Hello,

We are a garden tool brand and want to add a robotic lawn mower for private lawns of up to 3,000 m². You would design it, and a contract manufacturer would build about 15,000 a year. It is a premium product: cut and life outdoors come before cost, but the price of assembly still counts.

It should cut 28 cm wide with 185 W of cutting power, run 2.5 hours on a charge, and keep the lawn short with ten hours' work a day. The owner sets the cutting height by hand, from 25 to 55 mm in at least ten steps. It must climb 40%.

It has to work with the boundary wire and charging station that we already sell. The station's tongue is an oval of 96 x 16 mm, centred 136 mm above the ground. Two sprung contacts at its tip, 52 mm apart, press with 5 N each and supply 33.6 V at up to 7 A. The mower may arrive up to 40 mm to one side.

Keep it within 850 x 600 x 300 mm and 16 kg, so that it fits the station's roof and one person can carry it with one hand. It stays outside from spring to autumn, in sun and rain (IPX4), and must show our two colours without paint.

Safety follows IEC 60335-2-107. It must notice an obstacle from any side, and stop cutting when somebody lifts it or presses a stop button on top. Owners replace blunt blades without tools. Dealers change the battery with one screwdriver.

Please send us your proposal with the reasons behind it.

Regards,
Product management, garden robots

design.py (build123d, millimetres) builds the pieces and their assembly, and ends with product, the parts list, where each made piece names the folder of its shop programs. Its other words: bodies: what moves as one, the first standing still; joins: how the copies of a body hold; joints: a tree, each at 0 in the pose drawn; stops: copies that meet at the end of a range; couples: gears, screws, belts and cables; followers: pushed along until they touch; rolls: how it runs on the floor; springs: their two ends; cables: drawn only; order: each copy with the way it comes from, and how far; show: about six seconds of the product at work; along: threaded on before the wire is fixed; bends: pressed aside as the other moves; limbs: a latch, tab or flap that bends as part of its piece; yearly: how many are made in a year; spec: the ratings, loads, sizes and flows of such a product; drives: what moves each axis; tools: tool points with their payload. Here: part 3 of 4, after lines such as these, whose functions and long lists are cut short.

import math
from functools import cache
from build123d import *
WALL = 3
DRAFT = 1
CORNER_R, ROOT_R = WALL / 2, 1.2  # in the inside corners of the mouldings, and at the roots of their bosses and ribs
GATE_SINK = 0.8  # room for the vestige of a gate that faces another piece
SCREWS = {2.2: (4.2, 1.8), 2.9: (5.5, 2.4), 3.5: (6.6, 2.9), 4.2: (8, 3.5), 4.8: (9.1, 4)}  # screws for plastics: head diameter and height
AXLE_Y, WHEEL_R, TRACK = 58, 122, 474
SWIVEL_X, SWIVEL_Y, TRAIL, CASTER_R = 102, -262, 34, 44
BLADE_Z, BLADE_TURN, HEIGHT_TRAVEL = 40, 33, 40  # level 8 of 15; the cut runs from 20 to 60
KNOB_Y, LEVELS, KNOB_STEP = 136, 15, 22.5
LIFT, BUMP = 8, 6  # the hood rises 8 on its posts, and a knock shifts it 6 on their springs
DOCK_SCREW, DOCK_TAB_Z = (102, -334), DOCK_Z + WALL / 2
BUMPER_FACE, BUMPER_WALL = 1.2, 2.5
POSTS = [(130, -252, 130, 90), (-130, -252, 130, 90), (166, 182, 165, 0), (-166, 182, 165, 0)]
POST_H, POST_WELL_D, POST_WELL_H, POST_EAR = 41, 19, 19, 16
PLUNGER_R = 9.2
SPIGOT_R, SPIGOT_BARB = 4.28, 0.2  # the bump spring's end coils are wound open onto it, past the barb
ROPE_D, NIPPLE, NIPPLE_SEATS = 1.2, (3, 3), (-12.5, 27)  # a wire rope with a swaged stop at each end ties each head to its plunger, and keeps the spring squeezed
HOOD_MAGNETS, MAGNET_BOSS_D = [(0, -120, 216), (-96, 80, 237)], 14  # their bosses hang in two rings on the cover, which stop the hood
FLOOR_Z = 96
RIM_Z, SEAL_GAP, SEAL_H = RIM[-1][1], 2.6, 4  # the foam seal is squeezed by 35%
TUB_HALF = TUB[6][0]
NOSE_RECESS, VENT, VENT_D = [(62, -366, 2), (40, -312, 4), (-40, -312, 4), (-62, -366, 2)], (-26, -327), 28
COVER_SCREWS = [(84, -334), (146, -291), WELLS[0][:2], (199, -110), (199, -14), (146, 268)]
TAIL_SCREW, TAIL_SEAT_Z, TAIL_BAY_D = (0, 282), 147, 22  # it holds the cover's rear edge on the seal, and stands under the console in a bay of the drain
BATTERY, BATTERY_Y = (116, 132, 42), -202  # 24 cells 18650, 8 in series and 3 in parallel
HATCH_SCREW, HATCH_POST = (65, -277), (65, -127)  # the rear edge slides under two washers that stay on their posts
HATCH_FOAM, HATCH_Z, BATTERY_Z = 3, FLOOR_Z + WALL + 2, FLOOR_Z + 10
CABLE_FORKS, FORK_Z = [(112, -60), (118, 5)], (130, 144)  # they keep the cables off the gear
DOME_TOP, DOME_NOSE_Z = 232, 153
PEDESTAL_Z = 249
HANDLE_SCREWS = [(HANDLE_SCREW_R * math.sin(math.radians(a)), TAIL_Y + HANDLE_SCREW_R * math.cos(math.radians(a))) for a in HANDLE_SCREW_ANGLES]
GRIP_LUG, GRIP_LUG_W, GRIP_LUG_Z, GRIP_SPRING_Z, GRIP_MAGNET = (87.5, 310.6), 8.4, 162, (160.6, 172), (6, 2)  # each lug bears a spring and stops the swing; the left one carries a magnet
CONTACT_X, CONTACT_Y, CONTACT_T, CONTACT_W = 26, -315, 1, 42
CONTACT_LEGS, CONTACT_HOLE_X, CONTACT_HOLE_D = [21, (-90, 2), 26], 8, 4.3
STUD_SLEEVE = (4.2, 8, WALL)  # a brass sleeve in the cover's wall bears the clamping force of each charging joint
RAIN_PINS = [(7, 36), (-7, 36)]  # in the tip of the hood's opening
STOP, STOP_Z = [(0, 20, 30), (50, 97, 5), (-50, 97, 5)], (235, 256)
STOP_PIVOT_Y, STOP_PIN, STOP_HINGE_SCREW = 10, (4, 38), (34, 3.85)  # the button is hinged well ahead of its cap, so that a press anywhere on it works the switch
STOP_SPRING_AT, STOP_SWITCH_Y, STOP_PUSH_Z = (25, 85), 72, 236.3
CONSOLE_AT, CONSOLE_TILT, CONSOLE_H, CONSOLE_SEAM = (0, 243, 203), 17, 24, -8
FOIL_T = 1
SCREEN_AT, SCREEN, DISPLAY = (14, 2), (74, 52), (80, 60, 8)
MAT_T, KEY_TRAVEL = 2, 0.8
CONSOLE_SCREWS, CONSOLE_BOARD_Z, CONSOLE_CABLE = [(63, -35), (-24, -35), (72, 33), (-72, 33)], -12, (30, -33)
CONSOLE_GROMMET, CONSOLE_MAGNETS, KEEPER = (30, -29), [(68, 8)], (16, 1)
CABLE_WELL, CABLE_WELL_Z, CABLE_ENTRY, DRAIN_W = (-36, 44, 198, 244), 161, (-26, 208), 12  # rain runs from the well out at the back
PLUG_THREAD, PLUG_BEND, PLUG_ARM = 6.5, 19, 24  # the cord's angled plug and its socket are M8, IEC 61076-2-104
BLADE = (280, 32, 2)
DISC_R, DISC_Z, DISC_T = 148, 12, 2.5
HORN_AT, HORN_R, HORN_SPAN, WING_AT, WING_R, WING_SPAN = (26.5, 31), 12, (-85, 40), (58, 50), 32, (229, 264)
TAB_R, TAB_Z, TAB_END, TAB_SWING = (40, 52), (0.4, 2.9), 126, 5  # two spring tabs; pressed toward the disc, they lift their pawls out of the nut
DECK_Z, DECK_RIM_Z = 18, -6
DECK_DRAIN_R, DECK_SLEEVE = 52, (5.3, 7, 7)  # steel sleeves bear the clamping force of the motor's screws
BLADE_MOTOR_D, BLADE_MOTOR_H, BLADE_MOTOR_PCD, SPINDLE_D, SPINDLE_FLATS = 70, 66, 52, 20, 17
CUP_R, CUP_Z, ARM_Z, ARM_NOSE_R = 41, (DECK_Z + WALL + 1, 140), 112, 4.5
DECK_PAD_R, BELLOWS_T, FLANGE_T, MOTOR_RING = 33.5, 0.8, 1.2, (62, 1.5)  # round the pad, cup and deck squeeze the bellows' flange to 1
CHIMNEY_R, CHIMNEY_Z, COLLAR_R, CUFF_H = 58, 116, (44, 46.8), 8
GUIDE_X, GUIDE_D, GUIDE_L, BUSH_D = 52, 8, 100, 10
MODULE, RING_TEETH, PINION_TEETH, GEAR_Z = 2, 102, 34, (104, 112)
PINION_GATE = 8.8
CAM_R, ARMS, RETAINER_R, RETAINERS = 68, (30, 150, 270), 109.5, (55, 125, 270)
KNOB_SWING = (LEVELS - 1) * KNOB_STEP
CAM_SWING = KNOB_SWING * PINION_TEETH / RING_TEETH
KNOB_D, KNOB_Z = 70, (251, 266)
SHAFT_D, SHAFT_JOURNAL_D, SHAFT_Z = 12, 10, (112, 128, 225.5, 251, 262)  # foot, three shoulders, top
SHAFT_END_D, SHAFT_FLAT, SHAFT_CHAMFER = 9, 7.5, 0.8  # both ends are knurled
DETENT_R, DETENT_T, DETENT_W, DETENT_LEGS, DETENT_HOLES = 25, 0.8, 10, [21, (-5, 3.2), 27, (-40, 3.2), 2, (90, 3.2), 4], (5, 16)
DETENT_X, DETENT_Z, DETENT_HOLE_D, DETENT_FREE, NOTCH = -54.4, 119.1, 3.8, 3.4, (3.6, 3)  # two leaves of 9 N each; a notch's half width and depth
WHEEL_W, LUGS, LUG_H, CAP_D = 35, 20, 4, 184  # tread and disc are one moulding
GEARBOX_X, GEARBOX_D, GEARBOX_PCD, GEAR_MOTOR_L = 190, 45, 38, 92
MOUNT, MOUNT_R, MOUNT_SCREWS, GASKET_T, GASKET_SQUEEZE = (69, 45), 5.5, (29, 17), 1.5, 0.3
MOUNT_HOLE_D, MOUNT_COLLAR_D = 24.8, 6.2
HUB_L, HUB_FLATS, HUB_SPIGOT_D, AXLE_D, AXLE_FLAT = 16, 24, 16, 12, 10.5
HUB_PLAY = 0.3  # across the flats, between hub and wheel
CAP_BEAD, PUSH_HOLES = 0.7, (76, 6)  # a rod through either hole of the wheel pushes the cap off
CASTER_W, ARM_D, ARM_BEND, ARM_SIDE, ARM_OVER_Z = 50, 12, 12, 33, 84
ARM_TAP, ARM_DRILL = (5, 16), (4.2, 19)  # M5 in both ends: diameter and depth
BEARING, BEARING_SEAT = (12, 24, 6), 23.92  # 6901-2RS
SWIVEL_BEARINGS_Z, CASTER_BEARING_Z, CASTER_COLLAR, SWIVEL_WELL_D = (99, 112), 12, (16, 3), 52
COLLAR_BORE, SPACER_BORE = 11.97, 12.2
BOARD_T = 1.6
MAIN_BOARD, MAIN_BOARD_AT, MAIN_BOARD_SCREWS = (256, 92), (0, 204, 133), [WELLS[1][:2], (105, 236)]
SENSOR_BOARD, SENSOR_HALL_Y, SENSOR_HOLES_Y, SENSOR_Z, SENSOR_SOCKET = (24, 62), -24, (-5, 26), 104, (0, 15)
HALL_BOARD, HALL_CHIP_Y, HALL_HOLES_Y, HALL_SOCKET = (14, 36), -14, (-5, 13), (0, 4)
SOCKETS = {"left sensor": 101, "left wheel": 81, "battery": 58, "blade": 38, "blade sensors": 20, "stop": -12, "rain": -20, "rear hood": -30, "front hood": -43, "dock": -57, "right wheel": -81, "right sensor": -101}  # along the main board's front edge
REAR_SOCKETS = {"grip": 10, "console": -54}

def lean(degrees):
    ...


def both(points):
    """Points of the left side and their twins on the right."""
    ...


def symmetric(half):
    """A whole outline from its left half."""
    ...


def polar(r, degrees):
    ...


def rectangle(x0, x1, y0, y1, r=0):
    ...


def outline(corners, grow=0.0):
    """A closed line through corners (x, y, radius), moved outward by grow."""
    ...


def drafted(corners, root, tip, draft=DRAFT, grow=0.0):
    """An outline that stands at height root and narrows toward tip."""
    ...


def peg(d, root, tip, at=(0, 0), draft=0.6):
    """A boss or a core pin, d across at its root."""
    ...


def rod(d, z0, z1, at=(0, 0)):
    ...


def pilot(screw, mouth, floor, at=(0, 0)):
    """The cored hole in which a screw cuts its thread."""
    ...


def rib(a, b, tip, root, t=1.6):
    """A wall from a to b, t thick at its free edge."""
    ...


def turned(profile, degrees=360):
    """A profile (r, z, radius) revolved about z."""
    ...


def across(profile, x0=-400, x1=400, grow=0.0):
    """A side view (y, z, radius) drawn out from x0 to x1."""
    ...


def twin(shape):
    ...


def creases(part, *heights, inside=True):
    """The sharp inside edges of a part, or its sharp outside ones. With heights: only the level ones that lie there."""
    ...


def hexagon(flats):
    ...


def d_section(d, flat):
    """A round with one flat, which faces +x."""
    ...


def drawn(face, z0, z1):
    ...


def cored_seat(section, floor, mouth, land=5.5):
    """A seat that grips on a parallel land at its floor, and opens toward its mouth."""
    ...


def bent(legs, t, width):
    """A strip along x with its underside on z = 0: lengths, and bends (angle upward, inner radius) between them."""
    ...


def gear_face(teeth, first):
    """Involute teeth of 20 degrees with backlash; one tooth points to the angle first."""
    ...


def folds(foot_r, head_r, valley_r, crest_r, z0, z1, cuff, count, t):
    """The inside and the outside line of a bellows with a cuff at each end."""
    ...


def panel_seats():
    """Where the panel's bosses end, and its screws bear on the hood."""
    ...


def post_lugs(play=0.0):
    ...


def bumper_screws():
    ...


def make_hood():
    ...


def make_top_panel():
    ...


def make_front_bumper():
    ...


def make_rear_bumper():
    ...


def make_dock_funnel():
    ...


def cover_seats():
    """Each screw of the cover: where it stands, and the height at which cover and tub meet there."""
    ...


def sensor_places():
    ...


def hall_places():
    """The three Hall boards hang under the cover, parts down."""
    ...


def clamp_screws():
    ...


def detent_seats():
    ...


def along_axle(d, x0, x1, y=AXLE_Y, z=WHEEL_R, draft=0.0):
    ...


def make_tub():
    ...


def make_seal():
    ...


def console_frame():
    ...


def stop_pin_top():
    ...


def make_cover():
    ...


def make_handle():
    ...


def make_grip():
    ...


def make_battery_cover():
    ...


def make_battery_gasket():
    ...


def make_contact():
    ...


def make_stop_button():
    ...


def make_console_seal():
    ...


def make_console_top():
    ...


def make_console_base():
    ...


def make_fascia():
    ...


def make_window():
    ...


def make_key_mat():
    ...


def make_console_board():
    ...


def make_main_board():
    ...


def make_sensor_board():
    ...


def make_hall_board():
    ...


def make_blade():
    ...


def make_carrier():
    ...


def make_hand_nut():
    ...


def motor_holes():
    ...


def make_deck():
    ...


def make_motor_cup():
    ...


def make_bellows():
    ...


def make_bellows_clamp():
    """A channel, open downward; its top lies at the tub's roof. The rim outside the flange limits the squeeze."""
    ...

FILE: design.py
def make_cam_ring():
    z0, z1 = GEAR_Z
    rise = HEIGHT_TRAVEL / CAM_SWING
    inner = CAM_R - 1.5
    middle = BLADE_Z + ARM_Z + ARM_NOSE_R * (1 - math.hypot(1, math.degrees(rise) / inner))
    reach, top = CAM_SWING / 2 + math.degrees((ARM_NOSE_R + 0.12) / inner), middle + HEIGHT_TRAVEL / 2 + 10
    sections = []
    for k in range(-6, 7):
        turn = reach * k / 6
        foot = [Vector(*polar(CAM_R + side, turn), middle + rise * turn) for side in (-5, 5)]
        draft = Vector(*polar(k / 6, turn + 90)) if abs(k) == 6 else Vector(0, 0)
        sections.append(Wire.make_polygon([*foot, *(Vector(p.X, p.Y, top + 8) + draft for p in foot[::-1])]))
    ramp = Solid.make_loft(sections)
    with BuildPart() as ring:
        add(drawn(gear_face(RING_TEETH, 0), z0, z1))
        add(turned([(CHIMNEY_R + WALL + 2.8, z1 + 1), (CHIMNEY_R + WALL + 2.9, z0 + 2.5), (MODULE * RING_TEETH / 2 - 5.3, z0 + 2.5), (MODULE * RING_TEETH / 2 - 5.1, z1 + 1)]), mode=Mode.SUBTRACT)
        add(peg(2 * (CHIMNEY_R + WALL + 0.45), z0 - 1, z1 + 1, draft=-0.6), mode=Mode.SUBTRACT)
        add(turned([(CAM_R - 2, z0 + 1), (CAM_R + 2, z0 + 1), (CAM_R + 1.25, top), (CAM_R - 1.25, top)]))
        *narrow, root, rim = creases(ring.part, z0 + 2.5).sort_by(SortBy.RADIUS)
        fillet([root, rim], 1.25)
        fillet(narrow, 0.9)
        add([ramp.rotate(Axis.Z, a) for a in ARMS], mode=Mode.SUBTRACT)
    return ring.part


def make_pinion():
    (z0, z1), (half, deep) = GEAR_Z, NOTCH
    with BuildPart() as pinion:
        add(drawn(gear_face(PINION_TEETH, 270), z0, z1))
        add(peg(MODULE * PINION_TEETH - 10, z0 - 1, z1 - 2.5), mode=Mode.SUBTRACT)
        add([peg(14.4, z0 - 3.5, z1 - 1, draft=-0.6), peg(14.8, z1 - 1, SHAFT_Z[1])])
        add(rib((SHAFT_D / 2, 0), (PINION_GATE + 1.6, 0), SHAFT_Z[1], z1 - 1, 2.8))  # it carries the gate, clear of the shaft's shoulder
        add(turned([(DETENT_R - 5.5, z1 - 1), (DETENT_R + 5.5, z1 - 1), (DETENT_R + 5.3, z1 + deep), (DETENT_R - 5.3, z1 + deep)]))
        with PolarLocations(0, round(360 / KNOB_STEP)):
            add(across([(0, z1), (half, z1 + deep), (half, z1 + deep + 1), (-half, z1 + deep + 1), (-half, z1 + deep)], DETENT_R - 6, DETENT_R + 6), mode=Mode.SUBTRACT)
        add([peg(9.35, z0 - 4, z1 - 2.5), cored_seat(d_section(SHAFT_END_D - 0.09, SHAFT_FLAT - 0.09), SHAFT_Z[0], SHAFT_Z[1] + 1)], mode=Mode.SUBTRACT)
    return pinion.part


def make_knob_shaft():
    foot, low, high, flat, top = SHAFT_Z
    r, j, e, c = SHAFT_D / 2, SHAFT_JOURNAL_D / 2, SHAFT_END_D / 2, SHAFT_CHAMFER
    with BuildPart() as shaft:
        with BuildSketch(Plane.XZ):
            Polygon((0, foot), (e - c, foot), (e, foot + c), (e, low), (r, low), (r, high), (j, high), (j, flat - c), (e, flat), (e, top - c), (e - c, top), (0, top), align=None)
        revolve(axis=Axis.Z)
        for z0, z1 in ((foot - 1, low), (flat, top + 1)):
            add(drawn(Face(outline(rectangle(SHAFT_FLAT - e, r + 1, -r, r))), z0, z1), mode=Mode.SUBTRACT)
    return shaft.part


def make_knob():
    (z0, z1), r = KNOB_Z, KNOB_D / 2
    with BuildPart() as knob:
        add(turned([(0, z1 - WALL), (r - 3.3, z1 - WALL, 1), (r - 3, z0), (r, z0), (r - 0.4, z1, 4), (15, z1), (14, z1 - 0.6), (0, z1 - 0.6)]))
        add(peg(14.8, SHAFT_Z[3], z1 - 1, draft=-0.6))
        fillet(creases(knob.part, z1 - WALL), ROOT_R)
        add(cored_seat(d_section(SHAFT_END_D - 0.09, SHAFT_FLAT - 0.09), z1 - WALL, SHAFT_Z[3] - 1, 3), mode=Mode.SUBTRACT)
        with PolarLocations(r + 2.6, round(360 / KNOB_STEP), KNOB_STEP / 2):
            add(peg(7.4, z0 + 3, z1 + 1, draft=-1.5), mode=Mode.SUBTRACT)  # flutes for the fingers
        for level in range(LEVELS):  # a tick for each level
            add(Rot(0, 0, 90 + KNOB_SWING / 2 - level * KNOB_STEP) * drawn(Face(outline(rectangle(r - (9 if level % 2 else 14), r - 5, -0.7, 0.7))), z1 - 0.5, z1 + 1), mode=Mode.SUBTRACT)
    return knob.part


def make_detent_spring():
    with BuildPart() as spring:
        add(bent(DETENT_LEGS, DETENT_T, DETENT_W))
        with Locations(*[(x, 0) for x in DETENT_HOLES]):
            Cylinder(DETENT_HOLE_D / 2, 4 * DETENT_T, mode=Mode.SUBTRACT)
    return spring.part


# ---------------------------------------------------------------- Drive wheels and casters

def make_wheel():
    r, half, seat = WHEEL_R - LUG_H, WHEEL_W / 2, CAP_D / 2
    groove = seat + CAP_BEAD + 0.15
    profile = [(r, 0), (r - 0.5, half, 3), (seat + 0.3, half), (seat, 12.7), (groove, 12.6), (groove - 0.1, 9), (62, 9, 10), (22, 0, 10), (0, 0), (0, -HUB_L), (16.2, -HUB_L), (16.4, -WALL),
               (22.4, -WALL, 13), (62.4, 6, 7), (seat + 3.6, 6, 2), (seat + 3.9, half - WALL), (r - 3.6, half - WALL, 1), (r - 3.2, -half), (r - 0.4, -half)]
    with BuildPart() as wheel:
        add(turned(profile))
        with PolarLocations(0, LUGS // 2):
            add(rib((15, 0), (r - 2, 0), -9, half, 1.7) & turned([(7, -9), (r - 1.5, -9), (r - 1.5, half - 1), (seat + 2, half - 1), (seat + 2, 7.5), (62, 7.5), (22, -1.5), (7, -1.5)]))
        for side in (1, -1):
            with PolarLocations(0, LUGS, 90 / LUGS * (1 - side)):
                add(drafted([(r - 2, -3.2), (WHEEL_R, -2, 1.2), (WHEEL_R, 2, 1.2), (r - 2, 3.2)], -side, side * (half - 0.6 * (side < 0)), 0.6))
        add([cored_seat(hexagon(HUB_FLATS + HUB_PLAY), -WALL, -HUB_L - 1), rod(HUB_SPIGOT_D + 0.2, -WALL - 1, 1)], mode=Mode.SUBTRACT)
        with PolarLocations(PUSH_HOLES[0], 2, 360 / LUGS):
            Cylinder(PUSH_HOLES[1] / 2, WHEEL_W, mode=Mode.SUBTRACT)
    return wheel.part


def hub_bore():
    return d_section(AXLE_D + 0.08, AXLE_FLAT + 0.08)


def make_wheel_hub():
    with BuildPart() as hub:
        add(drawn(hexagon(HUB_FLATS), -HUB_L, -WALL))
        add(rod(HUB_SPIGOT_D, -WALL, 0))
        add(drawn(hub_bore(), -HUB_L, 0), mode=Mode.SUBTRACT)
    return hub.part


def make_wheel_cap():
    r, face = CAP_D / 2, WHEEL_W / 2
    with BuildPart() as cap:
        add(turned([(0, face + 4.8), (44, face + 4.6, 6), (50, face + 2.6, 6), (r - 12, face + 1.8, 20), (r - 6, face + 3, 4), (r - 0.35, face + 2, 1), (r - 0.2, 12.5), (r + CAP_BEAD, 12.4), (r + CAP_BEAD, 11.4), (r - 0.4, 9.2),
                    (r - 2.1, 9.2), (r - 2.3, face + 0.2, 1.1), (r - 12, face - 0.4, 20), (49.6, face + 0.4, 8), (43.6, face + 2.4, 4), (0, face + 2.6)]))
        add(drawn(Face(outline(rectangle(r + CAP_BEAD - GATE_SINK, r + 2, -r, r))), 0, face), mode=Mode.SUBTRACT)  # the gate lies on this flat of the bead
    return cap.part


def seat_plane():
    """The inside of the tub's drafted wall, seen from a motor mount."""
    return Pos(0, 0, TUB_HALF - WALL - (RIM_Z - WHEEL_R) * lean(DRAFT) - GEARBOX_X) * Rot(DRAFT, 0, 0)


def mount_screws():
    return [(i * MOUNT_SCREWS[0], k * MOUNT_SCREWS[1]) for i in (1, -1) for k in (1, -1)]


def gearbox_holes():
    return [polar(GEARBOX_PCD / 2, a) for a in range(45, 360, 90)]


def make_motor_mount():
    (w, h), (x, y) = (v / 2 for v in MOUNT), (v - 5 for v in MOUNT_SCREWS)
    plate, quarter = rectangle(-w, w, -h, h, MOUNT_R), [(w - 2.6, y, 1.6), (x, y, 5), (x, h - 2.6, 1.6)]
    tray = symmetric([*((x, -y, r) for x, y, r in quarter[::-1]), *quarter])
    with BuildPart() as mount:
        add(drafted(plate, 0, 20, 0.6))
        add(drafted(tray, WALL, 21, -0.6), mode=Mode.SUBTRACT)
        add(peg(29.4, 1, 20))
        fillet(creases(mount.part, WALL), 1.4)
        add([peg(8, WALL, 2 * WALL, at, -DRAFT) for at in gearbox_holes()], mode=Mode.SUBTRACT)  # flat seats for the screws' heads
        add(seat_plane() * rod(120, GASKET_SQUEEZE - GASKET_T, 20), mode=Mode.SUBTRACT)
        add([rod(MOUNT_COLLAR_D, 14, 20, at) - seat_plane() * rod(120, 0, 20) for at in mount_screws()])  # the screws clamp these, not the gasket
        add(rod(MOUNT_HOLE_D - 0.2, 14, 19))
        add(turned([(0, -1), (12.5, -1), (12.2, 0.5), (12.15, 2), (BEARING_SEAT / 2, 2.5), (BEARING_SEAT / 2, 8), (9.6, 8), (9.5, 9.5), (9.6, 11), (11, 11), (11, 16), (11.06, 18.5), (11.5, 19.1), (0, 19.1)]), mode=Mode.SUBTRACT)  # seats of bearing 6901 and seal 12 x 22 x 7
        add([rod(4.4, -1, 4, at) for at in gearbox_holes()] + [pilot(4.2, 19, 2, at) for at in mount_screws()], mode=Mode.SUBTRACT)
    return mount.part


def make_motor_gasket():
    with BuildPart() as gasket:
        with BuildSketch():
            RectangleRounded(MOUNT[0] + 2, MOUNT[1] + 2, MOUNT_R + 1)
            Circle(MOUNT_HOLE_D / 2, mode=Mode.SUBTRACT)
            with Locations(*mount_screws()):
                Circle(MOUNT_COLLAR_D / 2 + 0.1, mode=Mode.SUBTRACT)
        extrude(amount=GASKET_T)
    return gasket.part


def arm_path():
    """The corners of a caster's arm, from the top of its stem to the end of its axle."""
    return [(0, 0, SWIVEL_BEARINGS_Z[1] + BEARING[2]), (0, 0, ARM_OVER_Z), (-ARM_SIDE, 0, ARM_OVER_Z), (-ARM_SIDE, TRAIL, CASTER_R), (CASTER_BEARING_Z + BEARING[2], TRAIL, CASTER_R)]

def make_caster_arm():
    top, *_, end = arm_path()
    with BuildPart() as arm:
        with BuildLine() as path:
            FilletPolyline(*arm_path(), radius=ARM_BEND)
        with BuildSketch(Plane.XY.offset(top[2])):
            Circle(ARM_D / 2)
        sweep(path=path.line)
        chamfer([e for e in arm.edges().filter_by(GeomType.CIRCLE) if min((e.arc_center - Vector(p)).length for p in (top, end)) < 0.01], 0.5)
        with Locations(Plane(top, z_dir=(0, 0, 1)), Plane(end, z_dir=(1, 0, 0))):
            for d, depth in (ARM_TAP, ARM_DRILL):
                Cylinder(d / 2, depth, align=(Align.CENTER, Align.CENTER, Align.MAX), mode=Mode.SUBTRACT)
    return arm.part


def make_caster_collar():
    with BuildPart() as collar:
        with BuildSketch():
            Circle(CASTER_COLLAR[0] / 2)
            Circle(COLLAR_BORE / 2, mode=Mode.SUBTRACT)
        extrude(amount=CASTER_COLLAR[1])
    return collar.part


def make_swivel_spacer():
    return make_ring(SPACER_BORE, CASTER_COLLAR[0], SWIVEL_BEARINGS_Z[1] - SWIVEL_BEARINGS_Z[0] - BEARING[2])


def make_axle_spacer():
    return make_ring(SPACER_BORE, CASTER_COLLAR[0], 2 * CASTER_BEARING_Z)


def make_caster_half():
    r, side, low = CASTER_R, CASTER_W / 2, CASTER_BEARING_Z
    high = low + BEARING[2]
    with BuildPart() as half:
        add(turned([(10.2, 0), (10.3, low), (BEARING_SEAT / 2, low), (BEARING_SEAT / 2, high - 0.5), (12.4, high), (14.4, high), (14.8, side), (r - 4.6, side, 6), (r - 1.6, 14, 40), (r - 0.7, 5.6), (r - 0.1, 5), (r, 0),
                    (r - WALL, 0), (r - 4.4, 13.6, 30), (r - 6.8, side - WALL, 3), (17.6, side - WALL), (17.2, high - 2.5), (14.8, high - 2.8), (14.6, low - 2.4), (12.8, low - 2.8), (12.6, 0)]))
        with PolarLocations(0, 6):  # the ribs' tips centre the other half
            add(rib((11, 0), (r, 0), -2, side, 1.4) & turned([(11.5, 0), (r - 9, 0), (r - 8, -2), (r - 3.6, -2), (r - 3.1, 0), (r - 1.5, 0), (r - 3, 14), (r - 6, side - 1.5), (16.4, side - 1.5), (16, high - 1.4), (13.4, high - 1.4), (13.4, low - 1.4), (11.5, low - 1.4)]))
    return half.part


# ---------------------------------------------------------------- Hood posts

def spigot():
    """The outline (r, z) of a seat for the bump spring, from its shoulder to its tip."""
    return [(SPIGOT_R, 0), (SPIGOT_R, 3), (SPIGOT_R + SPIGOT_BARB, 3.6), (SPIGOT_R + SPIGOT_BARB, 4.2), (3.6, 8)]


def make_post_plunger():
    foot, seat, hole, cup = -POST_WELL_H, NIPPLE_SEATS[0], ROPE_D / 2 + 0.15, NIPPLE[0] / 2 + 0.2
    with BuildPart() as plunger:
        add(turned([(2.955, foot), (PLUNGER_R, foot), (PLUNGER_R - 0.05, foot + 2.5), (5.2, foot + 2.5), (4.9, 8), *((r, 8 + z) for r, z in spigot()), (2.6, 16), (2.3, seat + 2), (hole, seat + 2),
                    (hole, seat), (cup, seat), (cup + 0.05, foot + 3), (2.955, foot + 3)]))  # the rope's stop, and under it the magnet, go in from below
        add(drafted(rectangle(PLUNGER_R - GATE_SINK, 12, -6, 6), foot - 1, foot + 4, -DRAFT), mode=Mode.SUBTRACT)  # a flat keeps the gate off the well's wall
    return plunger.part


def make_post_cap():
    with BuildPart() as cap:
        with BuildSketch():
            Circle(12.3)
            SlotCenterToCenter(2 * POST_EAR, 8.6)
            with Locations((POST_EAR, 0), (-POST_EAR, 0)):
                Circle(1.6, mode=Mode.SUBTRACT)
        extrude(amount=2.5)
        add([peg(13.3, 1, LIFT + 2.5 - POST_WELL_H, draft=1), peg(13.3, 1, 5, draft=1)])
        add(turned([(8.2, 1), (9.7, 1), (9.6, 7), (8.3, 7)]))
        add([peg(10.4, 1.2, end, draft=-0.7) for end in (-10, 6)], mode=Mode.SUBTRACT)
    return cap.part


def make_post_head():
    top, seat = POST_H, NIPPLE_SEATS[1]
    with BuildPart() as head:
        add(turned([(0, top), (8.5, top), (8.45, top - WALL + 0.2), *((r, top - WALL - z) for r, z in spigot()), (2.6, seat - 1.5), (0, seat - 1.5)]))
        add([Pos(0, 0, top) * lug for lug in post_lugs()])
        add([pilot(4.2, top, seat), rod(ROPE_D + 0.3, seat - 2, seat + 1)], mode=Mode.SUBTRACT)  # the rope's stop lies under the hood's screw
    return head.part


def boot_lines():
    return folds(9.2, 8.05, 8.8, 12.6, 2.5, POST_H, 5, 4, 1.05)


def make_post_boot():
    inside, outside = boot_lines()
    with BuildPart() as boot:
        with BuildSketch(Plane.XZ):
            Polygon(*outside, *inside[::-1], align=None)
        revolve(axis=Axis.Z)
    return boot.part


# Coil springs: wire, outer diameter, active coils, free length, fitted length
BUMP_SPRING, LIFT_SPRING = (1.5, 11.4, 12, 33.5, 30), (0.9, 15.4, 4, 26, POST_WELL_H - 2.5)
STOP_SPRING, GRIP_SPRING = (0.8, 11.6, 7, 28, STOP_Z[1] - 2.5 - DOME_TOP), (0.6, 6, 7, 17.5, GRIP_SPRING_Z[1] - GRIP_SPRING_Z[0])


def coil(wire, outer, coils, free, fitted):
    with BuildPart() as spring:
        with BuildSketch():
            Circle(outer / 2)
            Circle(outer / 2 - wire, mode=Mode.SUBTRACT)
        extrude(amount=fitted)
    return spring.part


def make_bump_spring():
    return coil(*BUMP_SPRING)


def make_lift_spring():
    return coil(*LIFT_SPRING)


def make_stop_spring():
    return coil(*STOP_SPRING)


def make_grip_spring():
    return coil(*GRIP_SPRING)


# ---------------------------------------------------------------- Bought parts

def revolved(*profile):
    with BuildPart() as part:
        with BuildSketch(Plane.XZ):
            Polygon(*profile, align=None)
        revolve(axis=Axis.Z)
    return part.part


def make_tapping_screw(d, length):
    head, h = SCREWS[d]
    with BuildPart() as screw:
        add(revolved((0, -length), (0.1 * d, -length), (d / 2, 0.8 * d - length), (d / 2, 0), (head / 2, 0), (head / 2, 0.55 * h), (0.33 * head, h), (0, h)))
        with BuildSketch(Plane.XY.offset(h)):
            RegularPolygon(0.45 * d, 6)
        extrude(amount=-0.6 * h, mode=Mode.SUBTRACT)
    return screw.part


def make_button_screw(d, length):
    r, h = 0.95 * d, 0.55 * d  # ISO 7380
    with BuildPart() as screw:
        add(revolved((0, -length), (0.38 * d, -length), (d / 2, 0.12 * d - length), (d / 2, 0), (r, 0), (r, 0.15 * h), (0.9 * r, 0.4 * h), (0.42 * r, h), (0, h)))
        with BuildSketch(Plane.XY.offset(h)):
            RegularPolygon(0.3 * d, 6, major_radius=False)
        extrude(amount=-0.6 * h, mode=Mode.SUBTRACT)
    return screw.part


def make_blade_bolt():
    with BuildPart() as bolt:  # ISO 4017 M12 x 25
        with BuildSketch():
            RegularPolygon(9, 6, major_radius=False)
        extrude(amount=7.5)
        add(revolved((0, -25), (5.4, -25), (6, -24.4), (6, 0), (0, 0)))
    return bolt.part


def make_nut(d, flats, h, collar=0.0):
    with BuildPart() as nut:
        with BuildSketch():
            RegularPolygon(flats / 2, 6, major_radius=False)
        extrude(amount=h)
        if collar:
            add(peg(flats - 0.8, h, h + collar, draft=20))
        Cylinder(d / 2, 4 * h, mode=Mode.SUBTRACT)
    return nut.part


def make_ring(bore, outside, t):
    with BuildPart() as ring:
        with BuildSketch():
            Circle(outside / 2)
            if bore:
                Circle(bore / 2, mode=Mode.SUBTRACT)
        extrude(amount=t)
    return ring.part


def make_o_ring(bore, cord):
    with BuildPart() as ring:
        Torus((bore + cord) / 2, cord / 2)
    return ring.part


def make_console_socket():
    return revolved((0, -15), (2.5, -15), (2.5, -12), (5, -12), (5, 0), (6.5, 0), (6.5, 2.6), (6.1, 3), (4, 3), (4, -4), (0, -4))


def make_console_plug():
    with BuildPart() as plug:
        add(revolved((0, 0), (3.6, 0), (4, 0.4), (4, PLUG_THREAD), (5, PLUG_THREAD), (5, 11), (6.25, 11), (6.25, PLUG_BEND + 4), (4.5, PLUG_BEND + 6.25), (0, PLUG_BEND + 6.25)))
        add(along_axle(11, 0, PLUG_ARM, 0, PLUG_BEND))
    return plug.part


def make_guide_rod():
    r = GUIDE_D / 2
    return revolved((0, 0), (r - 0.8, 0), (r, 0.8), (r, GUIDE_L - 0.8), (r - 0.8, GUIDE_L), (0, GUIDE_L))


def make_guide_bush():
    return revolved((4.02, -9), (4.55, -9), (5, -8.2), (5, 0), (7.5, 0), (7.5, 1), (4.3, 1), (4.02, 0.7))


def make_shaft_seal(d):
    r = d / 2
    return revolved((r + 1.5, 0), (10.6, 0), (11, 0.7), (11, 6.3), (10.6, 7), (9.6, 7), (9.6, 2), (r + 2.1, 2), (r + 2.5, 6.6), (r + 1.6, 6.6), (r, 5), (r + 1.4, 2), (r + 1.4, 1.2), (r, 0.7), (r, 0.3))


def make_grommet():
    return revolved((1.5, -WALL - 3), (5.5, -WALL - 3), (6.8, -WALL - 0.6), (6.8, -WALL), (6, -WALL), (6, 0), (8, 0), (8, 1.2), (7.2, 2), (3, 2), (1.5, 0))


def make_ring_terminal():
    with BuildPart() as terminal:
        with BuildSketch():
            Circle(4)
            with Locations((3.6, 0)):
                Rectangle(7.2, 2.8)
            Circle(2.15, mode=Mode.SUBTRACT)
        extrude(amount=0.75)
        with BuildSketch(Plane.YZ.offset(7)):
            with Locations((0, 1.65)):
                Circle(2.15)
        extrude(amount=10)
    return terminal.part


def make_stop_switch():
    with BuildPart() as switch:
        add(revolved((0, -18), (5, -18), (5, -12), (6, -12), (6, 0), (7, 0), (7, 0.7), (6.2, 1.5), (4.6, 1.5), (4.6, -2.6), (0, -2.6)))
        with Locations((2.5, 0, -20.5), (-2.5, 0, -20.5)):
            Box(0.5, 2.2, 5)
    return switch.part


def make_wheel_motor():
    r = GEARBOX_D / 2
    with BuildPart() as motor:
        add(revolved((0, -GEAR_MOTOR_L), (r - 2.5, -GEAR_MOTOR_L), (r - 1.5, 1 - GEAR_MOTOR_L), (r - 1.5, -48), (r, -48), (r, 0), (12, 0), (12, 1.6), (11.6, 2), (9, 2), (9, 1), (6.05, 1), (6.05, -20), (0, -20)))
        add([rod(4, -9, 0, at) for at in gearbox_holes()], mode=Mode.SUBTRACT)
    return motor.part


def make_wheel_motor_shaft():
    hub, r = TRACK / 2 - GEARBOX_X, AXLE_D / 2
    with BuildPart() as shaft:
        add(revolved((0, -20), (r, -20), (r, hub - 0.4), (r - 0.4, hub), (4, hub), (4, hub + 12.4), (3.4, hub + 13), (0, hub + 13)))
        add(drawn(Face(outline(rectangle(AXLE_FLAT - r, AXLE_D, -AXLE_D, AXLE_D))), hub - HUB_L, hub), mode=Mode.SUBTRACT)
    return shaft.part


def make_blade_motor():
    r, h, bore = BLADE_MOTOR_D / 2, BLADE_MOTOR_H, SPINDLE_D / 2 + 0.05
    with BuildPart() as motor:
        add(revolved((bore, -5.5), (14.5, -5.5), (15, -5), (15, 0), (r - 1, 0), (r, 1), (r, h - 2), (r - 2, h), (0, h), (0, 30), (bore, 30)))
        add([rod(5, 0, 10, at) for at in motor_holes()], mode=Mode.SUBTRACT)
    return motor.part


def make_blade_motor_shaft():
    end, r = BLADE[2] + WALL, SPINDLE_D / 2
    with BuildPart() as shaft:
        add(revolved((6, end), (r - 0.6, end), (r, end + 0.6), (r, CUP_Z[0] + WALL + 30), (0, CUP_Z[0] + WALL + 30), (0, end + 22), (6, end + 22)))
        add(twin(drawn(Face(outline(rectangle(SPINDLE_FLATS / 2, SPINDLE_D, -r, r))), 0, DISC_Z + DISC_T + 0.5)), mode=Mode.SUBTRACT)
    return shaft.part


def make_battery():
    with BuildPart() as battery:
        with BuildSketch():
            RectangleRounded(*BATTERY[:2], 9)
        extrude(amount=BATTERY[2])
        fillet(battery.edges().group_by(Axis.Z)[-1], 2)
    return battery.part


def make_display():
    with BuildPart() as display:
        Box(*DISPLAY, align=(Align.CENTER, Align.CENTER, Align.MIN))
    return display.part


# ---------------------------------------------------------------- Assembly

DOWN = Rot(180, 0, 0)
DRIVES = [Pos(0, AXLE_Y, WHEEL_R) * Plane((s * GEARBOX_X, 0, 0), (0, s, 0), (s, 0, 0)).location for s in (1, -1)]
HUBS = [drive * Pos(0, 0, TRACK / 2 - GEARBOX_X) for drive in DRIVES]
SWIVELS = [Pos(x, SWIVEL_Y) for x in (SWIVEL_X, -SWIVEL_X)]
CASTER_AXLES = [swivel * Plane((0, TRAIL, CASTER_R), (0, 1, 0), (1, 0, 0)).location for swivel in SWIVELS]
BEARINGS = [*(drive * Pos(0, 0, 2) for drive in DRIVES), *(swivel * Pos(0, 0, z) for swivel in SWIVELS for z in SWIVEL_BEARINGS_Z),
            *(axle * Pos(0, 0, z) for axle in CASTER_AXLES for z in (CASTER_BEARING_Z, -CASTER_BEARING_Z - BEARING[2]))]
ARM_ENDS = [end for swivel, axle in zip(SWIVELS, CASTER_AXLES) for end in (swivel * Pos(0, 0, SWIVEL_BEARINGS_Z[1] + BEARING[2]), axle * Pos(0, 0, CASTER_BEARING_Z + BEARING[2]))]
CUTTER, SPINDLE, KNOB = Pos(0, 0, BLADE_Z), Pos(0, 0, BLADE_Z) * Rot(0, 0, BLADE_TURN), Pos(0, KNOB_Y)
POST_SEATS = [Pos(x, y, z) * Rot(0, 0, heading) for x, y, z, heading in POSTS]
RETAINER_SEATS = [Pos(*polar(RETAINER_R, a), GEAR_Z[1] + 0.3) for a in RETAINERS]
STUDS = [*(Pos(x, y, DOME_NOSE_Z) * Rot(0, 0, 90) for x, y in both([(CONTACT_X, CONTACT_Y)])), *(Pos(x, y, DOME_TOP) * Rot(0, 0, 90) for x, y in RAIN_PINS)]
SWITCH, PANEL_FACE, SEAL_WASHER = Pos(0, STOP_SWITCH_Y, DOME_TOP), console_frame(), (4.3, 10, 1.5)
SOCKET = Pos(*CABLE_ENTRY, CABLE_WELL_Z)
PLUG = SOCKET * Pos(0, 0, 3 - PLUG_THREAD)
INNER_SEATS = cover_seats()[:2 * len(COVER_SCREWS)]  # those inside the seal

if __name__ == "__main__":
    screw_29, screw_35, screw_42, screw_42_short, screw_48 = (make_tapping_screw(*size) for size in ((2.9, 9.5), (3.5, 13), (4.2, 16), (4.2, 13), (4.8, 13)))
    screw_22, screw_m4, stud_m4, screw_m5 = make_tapping_screw(2.2, 6.5), make_button_screw(4, 10), make_button_screw(4, 12), make_button_screw(5, 14)
    wide_washer, nut_m4, seal_washer, terminal = make_ring(5.3, 15, 1), make_nut(4, 7, 3.2, 1.8), make_ring(*SEAL_WASHER), make_ring_terminal()
    inner_ring, outer_ring = make_ring(BEARING[0], 15.8, BEARING[2]), make_ring(16.3, BEARING[1], BEARING[2])
    wheel, wheel_cap, mount, gasket, wheel_motor, wheel_shaft = make_wheel(), make_wheel_cap(), make_motor_mount(), make_motor_gasket(), make_wheel_motor(), make_wheel_motor_shaft()
    wheel_hub, wheel_seal, wheel_washer, wheel_nut = make_wheel_hub(), make_shaft_seal(AXLE_D), make_ring(8.4, 24, 2), make_nut(8, 13, 6.8, 2.4)
    arm, collar, half, guide_rod, bush = make_caster_arm(), make_caster_collar(), make_caster_half(), make_guide_rod(), make_guide_bush()
    swivel_spacer, axle_spacer = make_swivel_spacer(), make_axle_spacer()
    plunger, post_cap, post_head, boot, magnet = make_post_plunger(), make_post_cap(), make_post_head(), make_post_boot(), make_ring(0, 6, 3)
    bump_spring, lift_spring, stop_spring, grip_spring = make_bump_spring(), make_lift_spring(), make_stop_spring(), make_grip_spring()
    sensor_board, hall_board, contact, detent_spring, clamp = make_sensor_board(), make_hall_board(), make_contact(), make_detent_spring(), make_bellows_clamp()
    stud_sleeve, deck_sleeve, nipple = make_ring(*STUD_SLEEVE), make_ring(*DECK_SLEEVE), make_ring(ROPE_D, *NIPPLE)
    large_magnet, keeper = make_ring(0, 10, 3), make_ring(0, *KEEPER)
    assembly = Compound(children=[
        Pos() * make_tub(),  # Tub-1
        Pos() * make_seal(),  # Seal-1
        Pos() * make_cover(),  # Cover-1
        *[Pos(x, y, z + 5.5) * seal_washer for x, y, z in INNER_SEATS],  # Cover washer
        *[Pos(x, y, z + 5.5 + SEAL_WASHER[2] * ((x, y, z) in INNER_SEATS)) * screw_42 for x, y, z in cover_seats()],  # Cover screw
        Pos(*TAIL_SCREW, CABLE_WELL_Z) * seal_washer,  # Tail washer-1
        Pos(*TAIL_SCREW, CABLE_WELL_Z + SEAL_WASHER[2]) * make_tapping_screw(4.2, 25),  # Tail screw-1
        Pos() * make_handle(),  # Handle-1
        Pos() * make_grip(),  # Grip-1
        Pos(*GRIP_LUG, GRIP_SPRING_Z[0] - GRIP_MAGNET[1]) * make_ring(0, *GRIP_MAGNET),  # Grip magnet-1
        *[Pos(x, y, GRIP_SPRING_Z[0]) * grip_spring for x, y in both([GRIP_LUG])],  # Grip spring
        *[Pos(x, y, RIM_Z + SEAL_GAP) * DOWN * seal_washer for x, y in both(HANDLE_SCREWS)],  # Handle washer
        *[Pos(x, y, RIM_Z + SEAL_GAP - SEAL_WASHER[2]) * DOWN * screw_42 for x, y in both(HANDLE_SCREWS)],  # Handle screw
        Pos(*VENT, FLOOR_Z + WALL) * DOWN * make_ring(0, VENT_D, 0.5),  # Vent-1
        Pos(0, BATTERY_Y, BATTERY_Z) * make_battery(),  # Battery-1
        Pos(0, 0, FLOOR_Z + WALL) * make_battery_gasket(),  # Battery gasket-1
        Pos() * make_battery_cover(),  # Battery cover-1
        *[Pos(x, y, FLOOR_Z) * DOWN * wide_washer for x, y in both([HATCH_POST])],  # Battery washer
        *[Pos(x, y, z) * DOWN * screw_42 for x, y, z in both([(*HATCH_SCREW, FLOOR_Z), (*HATCH_POST, FLOOR_Z - 1)])],  # Battery screw
        Pos(*MAIN_BOARD_AT) * make_main_board(),  # Main board-1
        *[Pos(x, y, MAIN_BOARD_AT[2] + BOARD_T) * screw_35 for x, y in both(MAIN_BOARD_SCREWS)],  # Board screw
        *[place * sensor_board for place in sensor_places()],  # Sensor board
        *[place * Pos(0, y, BOARD_T) * screw_22 for place in sensor_places() for y in SENSOR_HOLES_Y],  # Sensor screw
        *[place * hall_board for place in hall_places()],  # Hall board
        *[place * Pos(0, y, BOARD_T) * screw_22 for place in hall_places() for y in HALL_HOLES_Y],  # Hall screw
        *[stud * DOWN * stud_sleeve for stud in STUDS[:2]],  # Stud sleeve
        *[stud * Rot(0, 0, 180) * Pos(-CONTACT_HOLE_X, 0) * contact for stud in STUDS[:2]],  # Contact
        *[stud * Pos(0, 0, CONTACT_T * (k < 2)) * stud_m4 for k, stud in enumerate(STUDS)],  # Stud screw
        *[stud * Pos(0, 0, -WALL) * DOWN * seal_washer for stud in STUDS],  # Stud washer
        *[stud * Pos(0, 0, -WALL - SEAL_WASHER[2]) * DOWN * terminal for stud in STUDS],  # Ring terminal
        *[stud * Pos(0, 0, -WALL - SEAL_WASHER[2] - 0.75) * DOWN * nut_m4 for stud in STUDS],  # Stud nut
        SOCKET * make_console_socket(),  # Console socket-1
        SOCKET * Pos(0, 0, -WALL) * DOWN * make_nut(10, 12, 2.5),  # Socket nut-1
        PLUG * make_console_plug(),  # Console plug-1
        PANEL_FACE * Pos(*CONSOLE_GROMMET, -CONSOLE_H) * DOWN * make_grommet(),  # Grommet-1
        SWITCH * make_stop_switch(),  # Stop switch-1
        SWITCH * Pos(0, 0, -1) * make_ring(0, 9, 4.5),  # Switch plunger-1
        SWITCH * Pos(0, 0, -WALL) * DOWN * make_nut(12, 14, 3),  # Switch nut-1
        Pos() * make_stop_button(),  # Stop button-1
        *[Pos(x, y, DOME_TOP) * stop_spring for x, y in both([STOP_SPRING_AT])],  # Stop spring
        *[Pos(x, y, stop_pin_top()) * wide_washer for x, y in both([STOP_HINGE_SCREW])],  # Hinge washer
        *[Pos(x, y, stop_pin_top() + 1) * screw_42_short for x, y in both([STOP_HINGE_SCREW])],  # Hinge screw
        *[drive * mount for drive in DRIVES],  # Motor mount
        *[drive * seat_plane() * Pos(0, 0, GASKET_SQUEEZE - GASKET_T) * gasket for drive in DRIVES],  # Motor gasket
        *[drive * Pos(x, y, TUB_HALF + 0.5 - GEARBOX_X) * screw_42 for drive in DRIVES for x, y in mount_screws()],  # Mount screw
        *[drive * wheel_motor for drive in DRIVES],  # Wheel motor
        *[drive * wheel_shaft for drive in DRIVES],  # Wheel motor shaft
        *[drive * Pos(x, y, WALL) * screw_m4 for drive in DRIVES for x, y in gearbox_holes()],  # Gearbox screw
        *[drive * Pos(0, 0, 18) * DOWN * wheel_seal for drive in DRIVES],  # Wheel seal
        *[place * inner_ring for place in BEARINGS],  # Bearing inner ring
        *[place * outer_ring for place in BEARINGS],  # Bearing outer ring
        *[hub * wheel_hub for hub in HUBS],  # Wheel hub
        *[hub * wheel for hub in HUBS],  # Wheel
        *[hub * wheel_washer for hub in HUBS],  # Wheel washer
        *[hub * Pos(0, 0, 2) * wheel_nut for hub in HUBS],  # Wheel nut
        *[hub * wheel_cap for hub in HUBS],  # Wheel cap
        *[swivel * arm for swivel in SWIVELS],  # Caster arm
        *[place * Pos(0, 0, -CASTER_COLLAR[1]) * collar for place in (BEARINGS[2], BEARINGS[7], BEARINGS[4], BEARINGS[9])],  # Caster collar
        *[swivel * Pos(0, 0, SWIVEL_BEARINGS_Z[0] + BEARING[2]) * swivel_spacer for swivel in SWIVELS],  # Swivel spacer
        *[axle * Pos(0, 0, -CASTER_BEARING_Z) * axle_spacer for axle in CASTER_AXLES],  # Axle spacer
        *[axle * turn * half for axle in CASTER_AXLES for turn in (Pos(), DOWN * Rot(0, 0, 30))],  # Caster half
        *[end * wide_washer for end in ARM_ENDS],  # Caster washer
        *[end * Pos(0, 0, 1) * screw_m5 for end in ARM_ENDS],  # Caster screw
        *[Pos(x, 0, CHIMNEY_Z + WALL) * guide_rod for x in (GUIDE_X, -GUIDE_X)],  # Guide rod
        Pos() * make_cam_ring(),  # Cam ring-1
        *[seat * wide_washer for seat in RETAINER_SEATS],  # Retainer washer
        *[seat * Pos(0, 0, 1) * screw_48 for seat in RETAINER_SEATS],  # Retainer screw
        KNOB * make_pinion(),  # Pinion-1
        KNOB * make_knob_shaft(),  # Knob shaft-1
        KNOB * Pos(0, 0, PEDESTAL_Z - 0.3) * DOWN * make_shaft_seal(SHAFT_JOURNAL_D),  # Knob seal-1
        KNOB * make_knob(),  # Knob-1
        *[seat * detent_spring for seat in detent_seats()],  # Detent spring
        *[seat * Pos(x, 0, DETENT_T) * screw_35 for seat in detent_seats() for x in DETENT_HOLES],  # Detent screw
        CUTTER * make_motor_cup(),  # Motor cup-1
        *[CUTTER * Pos(GUIDE_X, 0, z) * turn * bush for z, turn in ((ARM_Z, DOWN), (CUP_Z[1], Pos()))],  # Guide bush
        CUTTER * Pos(0, 0, CUP_Z[0] + WALL - 1.15 + MOTOR_RING[1] / 2) * make_o_ring(*MOTOR_RING),  # Motor ring-1
        CUTTER * Pos(0, 0, CUP_Z[0] + WALL) * make_blade_motor(),  # Blade motor-1
        CUTTER * Pos(0, 0, DECK_Z + WALL) * make_bellows(),  # Bellows-1
        *[Pos(0, 0, CHIMNEY_Z) * Rot(0, 0, turn) * clamp for turn in (0, 180)],  # Bellows clamp
        *[Pos(x, y, CHIMNEY_Z + WALL) * screw_29 for x, y in clamp_screws()],  # Clamp screw
        CUTTER * make_deck(),  # Deck-1
        *[CUTTER * Pos(x, y, DECK_Z) * deck_sleeve for x, y in motor_holes()],  # Deck sleeve
        *[CUTTER * Pos(x, y, DECK_Z) * DOWN * screw_m5 for x, y in motor_holes()],  # Deck screw
        SPINDLE * make_blade_motor_shaft(),  # Blade motor shaft-1
        SPINDLE * make_carrier(),  # Carrier plate-1
        SPINDLE * make_blade(),  # Blade-1
        CUTTER * make_hand_nut(),  # Hand nut-1
        CUTTER * Pos(0, 0, -WALL) * DOWN * make_blade_bolt(),  # Blade bolt-1
        *[seat * plunger for seat in POST_SEATS],  # Post plunger
        *[seat * Pos(0, 0, -POST_WELL_H) * magnet for seat in POST_SEATS[:2]],  # Lift magnet
        *[seat * Pos(0, 0, -LIFT_SPRING[4]) * lift_spring for seat in POST_SEATS],  # Lift spring
        *[seat * post_cap for seat in POST_SEATS],  # Post cap
        *[seat * Pos(x, 0, 2.5) * screw_29 for seat in POST_SEATS for x in (POST_EAR, -POST_EAR)],  # Post screw
        *[seat * Pos(0, 0, POST_H - WALL - BUMP_SPRING[4]) * bump_spring for seat in POST_SEATS],  # Bump spring
        *[seat * post_head for seat in POST_SEATS],  # Post head
        *[seat * Pos(0, 0, z) * nipple for z in (NIPPLE_SEATS[0] - NIPPLE[1], NIPPLE_SEATS[1]) for seat in POST_SEATS],  # Rope stop
        *[seat * boot for seat in POST_SEATS],  # Post boot
        Pos() * make_hood(),  # Hood-1
        *[seat * Pos(0, 0, POST_H + WALL) * screw_42_short for seat in POST_SEATS],  # Hood screw
        *[Pos(*at) * large_magnet for at in HOOD_MAGNETS],  # Bump magnet
        Pos() * make_top_panel(),  # Top panel-1
        *[Pos(x, y, z - WALL) * DOWN * screw_35 for x, y, z in panel_seats()],  # Panel screw
        Pos() * make_dock_funnel(),  # Dock funnel-1
        *[Pos(x, y, DOCK_TAB_Z - WALL) * DOWN * screw_35 for x, y in both([DOCK_SCREW])],  # Funnel screw
        Pos() * make_front_bumper(),  # Front bumper-1
        Pos() * make_rear_bumper(),  # Rear bumper-1
        *[Pos(x, y, z - (BUMPER_WALL if x else WALL)) * DOWN * screw_42 for x, y, z in bumper_screws()],  # Bumper screw
        *[PANEL_FACE * Pos(x, y, -CONSOLE_H - KEEPER[1]) * keeper for x, y in both(CONSOLE_MAGNETS)],  # Keeper
        PANEL_FACE * make_console_base(),  # Console base-1
        *[PANEL_FACE * Pos(x, y, -CONSOLE_H) * large_magnet for x, y in both(CONSOLE_MAGNETS)],  # Console magnet
        PANEL_FACE * Pos(0, 0, CONSOLE_BOARD_Z - BOARD_T) * make_console_board(),  # Console board-1
        PANEL_FACE * Pos(*SCREEN_AT, CONSOLE_BOARD_Z) * make_display(),  # Display-1
        PANEL_FACE * make_key_mat(),  # Key mat-1
        PANEL_FACE * make_console_top(),  # Console top-1
        PANEL_FACE * make_console_seal(),  # Console seal-1
        PANEL_FACE * Pos(0, 0, -FOIL_T) * make_fascia(),  # Fascia-1
        PANEL_FACE * Pos(0, 0, -FOIL_T) * make_window(),  # Window-1
        *[PANEL_FACE * Pos(x, y, CONSOLE_BOARD_Z - BOARD_T - 2) * DOWN * screw_29 for x, y in CONSOLE_SCREWS],  # Console screw
    ])


# ---------------------------------------------------------------- Product

UP, BELOW, LEFT, RIGHT, AHEAD, BACK = [0, 0, 1], [0, 0, -1], [1, 0, 0], [-1, 0, 0], [0, -1, 0], [0, 1, 0]
ORANGE, PALE, DARK, BLACK = "#f07a12 plastic", "#e4e5e3 plastic", "#4a4c4e plastic", "#2b2c2e plastic"
FACING = list(PANEL_FACE.z_axis.direction)
BEHIND = [-v for v in FACING]
WHEEL_MOTOR = "brushless planetary gear motor 29 V 30 W, 100:1, 38 rpm, 4.5 N m, with Hall sensors"
BLADE_MOTOR = "brushless motor 29 V 185 W, 3150 rpm, with Hall sensors and thermistor"
SEALED_BEARING = "sealed ball bearing 6901-2RS, 12 x 24 x 6"
PANEL_SOCKET = "circular connector M8 A, 4 pins, panel, front mount, 30 V, 3 A, IP67"
PUSH_BUTTON = "panel push button 12 mm, momentary, raised, normally closed, 2 A, IP67"


def spot(place, x=0.0, y=0.0, z=0.0):
    return list((place * Pos(x, y, z)).position)


def copies(name, *numbers):
    return [f"{name}-{k}" for k in numbers]


def every(name, count):
    return copies(name, *range(1, count + 1))


def made(name, material, finish, **more):
    return {name: {"folder": name.lower().replace(" ", "_"), "material": material, "finish": finish, **more}}


def bought(part, *names, **more):
    return {name: {"bought": part, **more} for name in names}


def stainless(part, *names):
    return bought(f"{part} A2", *names, material="stainless steel 304", finish="stainless steel")


def thread(d, pitch, start, end, male=False):
    return {"male": male, "d": d, "pitch": pitch, "from": list(start), "to": list(end)}


def put(names, way, travel=40):
    return {"put": [names] if isinstance(names, str) else names, "from": way, "travel": travel}


def group(name, first, *steps):
    return {"group": name, "steps": [{"put": [first]}, *steps]}


def bearing(*numbers):
    return copies("Bearing inner ring", *numbers) + copies("Bearing outer ring", *numbers)


def hinge(name, on, at, axis, **more):
    return {"name": name, "type": "hinge", "on": on, "moves": name, "at": at, "axis": axis, **more}


def slide(name, on, moves, at, axis, span, **more):
    return {"name": name, "type": "slide", "on": on, "moves": moves, "at": at, "axis": axis, "range": span, **more}


def key(name, x, y, w, l, pivot_y, back):
    """A key of the mat, which tips on its web until its far edge is down by the travel."""
    foot, web, swing = CONSOLE_BOARD_Z, 1.5, round(math.degrees(KEY_TRAVEL / (y + l / 2 - pivot_y)), 1)
    return {"name": name, "of": "Key mat-1", "box": [[x - w / 2 - web, y - l / 2 - web, foot - 1], [x + w / 2 + web, y + l / 2 + web, 2]], "at": spot(PANEL_FACE, x, pivot_y, foot + MAT_T / 2), "axis": RIGHT, "range": [back * swing, swing]}


def tab(name, s):
    """A spring tab of the carrier, which bends at its horn toward the disc; s is its side."""
    root, box = HORN_AT[0], [(-33.6, 24.5, -WALL), (HORN_AT[0], TAB_R[1] + 1, TAB_Z[1] + 0.5)]
    return {"name": name, "of": "Carrier plate-1", "box": [[min(s * p[i] for p in box) for i in (0, 1)] + [box[0][2]], [max(s * p[i] for p in box) for i in (0, 1)] + [box[1][2]]],
            "at": spot(SPINDLE, s * root, s * 37, sum(TAB_Z) / 2), "axis": [*polar(s, BLADE_TURN + 90), 0], "range": [0, TAB_SWING]}


def post_steps(k):
    """A post is built aside; its rope is swaged with the spring pressed together."""
    magnet = [put(f"Lift magnet-{k}", BELOW)] if k < 3 else []
    return [group(f"post {k}", f"Post plunger-{k}", *(put(f"{name}-{k}", UP, 50) for name in ("Lift spring", "Post cap", "Bump spring", "Post head")), put(f"Rope stop-{k + 4}", UP), put(f"Rope stop-{k}", BELOW), *magnet),
            put(f"@post {k}", UP, 50)]


def drive_steps(k, out):
    """The shaft is pressed into its bearing against a tube on the inner ring; the seal follows, over a fitting sleeve that keeps its lip off thread and flat."""
    inward, four = [-v for v in out], range(4 * k - 3, 4 * k + 1)
    return [group(f"drive {k}", f"Motor mount-{k}", put(bearing(k), inward), put([f"Wheel motor-{k}", f"Wheel motor shaft-{k}"], inward, 70),
                  put(copies("Gearbox screw", *four), out), put(f"Wheel seal-{k}", out, 60), put(f"Motor gasket-{k}", out, 60)),
            {"put": [f"@drive {k}"], "path": [[5 * inward[0], 0, 0], [0, 0, 4], [45 * inward[0], 0, 0], [0, 0, 80]]}, put(copies("Mount screw", *four), out)]


def caster_steps(k):
    stem, axle = 2 * k - 1, 2 * k
    return [put(bearing(stem + 2), BELOW), put(f"Swivel spacer-{k}", UP), put(bearing(axle + 2), UP),
            group(f"caster wheel {k}", f"Caster half-{stem}", put(f"Caster half-{axle}", RIGHT), put(bearing(stem + 6), LEFT), put(f"Axle spacer-{k}", RIGHT, 50), put(bearing(axle + 6), RIGHT)),
            group(f"caster {k}", f"Caster arm-{k}", put(f"Caster collar-{stem}", UP), put(f"Caster collar-{axle}", LEFT, 50), put(f"@caster wheel {k}", LEFT, 70), put(f"Caster washer-{axle}", LEFT), put(f"Caster screw-{axle}", LEFT)),
            put(f"@caster {k}", BELOW), put(f"Caster washer-{stem}", UP), put(f"Caster screw-{stem}", UP)]


def lead(d, *points, finish="black rubber"):
    """A cable through points; each is (x, y, z) on the chassis, or (body, x, y, z)."""
    spots = [Vector(*p[-3:]) for p in points]
    ways = [((spots[min(k + 1, len(spots) - 1)] - s).normalized() if k < len(spots) - 1 else Vector()) + ((s - spots[k - 1]).normalized() if k else Vector()) for k, s in enumerate(spots)]
    return {"d": d, "finish": finish, "through": [[p[0] if len(p) == 4 else "chassis", list(s), list(w.normalized())] for p, s, w in zip(points, spots, ways)]}


def into(socket, start=140):
    """The last stretch of a cable, level into its socket at the main board's front edge."""
    y, z = MAIN_BOARD_AT[1] - MAIN_BOARD[1] / 2 + 5, MAIN_BOARD_AT[2] + BOARD_T + 3
    return (SOCKETS[socket], start, z), (SOCKETS[socket], y, z)


def into_rear(socket):
    """The same at its rear edge."""
    y, z = MAIN_BOARD_AT[1] + MAIN_BOARD[1] / 2, MAIN_BOARD_AT[2] + BOARD_T + 3
    return (REAR_SOCKETS[socket], y + 10, z), (REAR_SOCKETS[socket], y - 5, z)


def service_loop(x, y, z, first, r=28):
    """One falling turn of slack, so that the lead can be plugged in with the cover held over the tub."""
    return [(x + dx, y + dy, z - k) for k in range(9) for dx, dy in [polar(r, first + 45 * k)]]


def forks(side, aside, rise):
    """A cable's way through the two forks of a side."""
    return [(side * (x + aside), y + along, FORK_Z[0] + rise) for x, y in CABLE_FORKS for along in (-3, 3)]

def from_sensor(k):
    return [spot(sensor_places()[k], *SENSOR_SOCKET, BOARD_T + rise) for rise in (0, 6)]


def from_hall(k):
    return [spot(hall_places()[k], *HALL_SOCKET, BOARD_T + rise) for rise in (0, 7)]


def from_stud(k):
    return [spot(STUDS[k], x, 0, -WALL - SEAL_WASHER[2] - 1.65) for x in (17, 20)]


def console_cord():
    """Coiled in the well under the console, so that this can be lifted out."""
    coil = [(26 - k * 0.45, CABLE_ENTRY[1] + 11 + polar(9.2, 45 * k - 90)[0], CABLE_WELL_Z + 11.4 + polar(9.2, 45 * k - 90)[1]) for k in range(1, 37)]
    board = CONSOLE_BOARD_Z - BOARD_T
    return [spot(PANEL_FACE, *CONSOLE_CABLE, board), *(spot(PANEL_FACE, *CONSOLE_GROMMET, z - CONSOLE_H) for z in (6, -3)), (30, 209, CABLE_WELL_Z + 12), (28, 216, CABLE_WELL_Z + 3), *coil,
            spot(PLUG, PLUG_ARM + 4, 0.5, PLUG_BEND + 0.5), spot(PLUG, PLUG_ARM, 0, PLUG_BEND)]


MOTOR_END, MOTOR_TOP, BATTERY_TOP = GEARBOX_X - GEAR_MOTOR_L, BLADE_Z + CUP_Z[0] + WALL + BLADE_MOTOR_H, BATTERY_Z + BATTERY[2]
SIDES = [(1, "left", LEFT), (2, "right", RIGHT)]

product = {
    "name": "Robotic lawn mower",
    "yearly": 15000,
    "pieces": {
        **made("Hood", "ASA", ORANGE), **made("Top panel", "ASA", PALE), **made("Front bumper", "ASA", DARK), **made("Rear bumper", "ASA", DARK), **made("Dock funnel", "ASA", BLACK),
        **made("Tub", "PP-GF30", DARK), **made("Cover", "ASA", PALE), **made("Handle", "PP-GF30", BLACK), **made("Grip", "PP-GF30", BLACK), **made("Grip spring", "stainless steel 304", "stainless steel"),
        **made("Battery cover", "PP-GF30", DARK), **made("Battery gasket", "foam", "black rubber"), **made("Contact", "phosphor bronze", "nickel"),  # the gasket is closed-cell EPDM
        **made("Stop button", "ASA", "#d3261c plastic"), **made("Stop spring", "stainless steel 304", "stainless steel"),
        **made("Console top", "ASA", PALE), **made("Console base", "ASA", BLACK), **made("Fascia", "PC", BLACK), **made("Window", "PC", "clear"), **made("Key mat", "silicone", "#3a3b3d rubber"),
        **made("Main board", "FR4", "green"), **made("Sensor board", "FR4", "green"), **made("Hall board", "FR4", "green"), **made("Console board", "FR4", "green"),
        **made("Blade", "alloy steel 42CrMo4", "#4c4e50 paint"), **made("Carrier plate", "PA6-GF30", DARK), **made("Hand nut", "PA6-GF30", DARK),
        **made("Deck", "PP-GF30", DARK), **made("Motor cup", "PP-GF30", DARK), **made("Bellows", "rubber EPDM", "black rubber"), **made("Bellows clamp", "PA6-GF30", BLACK),
        **made("Cam ring", "acetal (POM)", "white plastic"), **made("Pinion", "PA6", "white plastic"), **made("Knob shaft", "stainless steel 303", "stainless steel"), **made("Knob", "ASA", BLACK),
        **made("Detent spring", "stainless spring steel 301", "stainless steel", flexible=True),
        **made("Wheel", "PP", BLACK), **made("Wheel hub", "sintered stainless steel", "stainless steel"), **made("Wheel cap", "ASA", PALE), **made("Motor mount", "PA6-GF30", BLACK), **made("Motor gasket", "rubber EPDM", "black rubber"),
        **made("Caster arm", "mild steel S235", "zinc steel", threads=[thread(5, 0.8, end, Vector(end) - Vector(way) * ARM_TAP[1]) for end, way in ((arm_path()[0], UP), (arm_path()[-1], LEFT))]),
        **made("Caster collar", "stainless steel 303", "stainless steel"), **made("Swivel spacer", "aluminium 6061-T6", "aluminium"), **made("Axle spacer", "aluminium 6061-T6", "aluminium"), **made("Caster half", "PA6", BLACK),
        **made("Post plunger", "acetal (POM)", BLACK), **made("Post cap", "PA6", BLACK), **made("Post head", "acetal (POM)", BLACK), **made("Post boot", "rubber EPDM", "black rubber"),
        **made("Bump spring", "stainless steel 304", "stainless steel"), **made("Lift spring", "stainless steel 304", "stainless steel"),
        **bought(WHEEL_MOTOR, "Wheel motor", material="steel", finish="#8c8e90 paint", grams=700, threads=[thread(4, 0.7, (x, y, 0), (x, y, -9)) for x, y in gearbox_holes()]),
        **bought(WHEEL_MOTOR, "Wheel motor shaft", material="steel", finish="steel", grams=65, threads=[thread(8, 1.25, (0, 0, TRACK / 2 - GEARBOX_X), (0, 0, TRACK / 2 - GEARBOX_X + 13), True)]),
        **bought(BLADE_MOTOR, "Blade motor", material="aluminium", finish="aluminium", grams=900, threads=[thread(5, 0.8, (x, y, 0), (x, y, 10)) for x, y in motor_holes()]),
        **bought(BLADE_MOTOR, "Blade motor shaft", material="steel", finish="steel", grams=100, threads=[thread(12, 1.75, (0, 0, BLADE[2] + WALL), (0, 0, BLADE[2] + WALL + 22))]),
        **bought("lithium-ion battery pack 29 V 6.8 Ah 194 Wh, 8S3P, with protection board, thermistor and keyed socket", "Battery", material="plastic", finish="#2f4f8f plastic", grams=1350),
        **bought("graphic LCD module 128 x 64 with backlight, SPI, 3.3 V 0.2 W, 80 x 60 x 8", "Display", material="glass", finish="#8d9a86 plastic", grams=38),
        **bought(PUSH_BUTTON, "Stop switch", material="stainless steel 304", finish="stainless steel", grams=5, threads=[thread(12, 0.75, (0, 0, 0), (0, 0, -12), True)]),
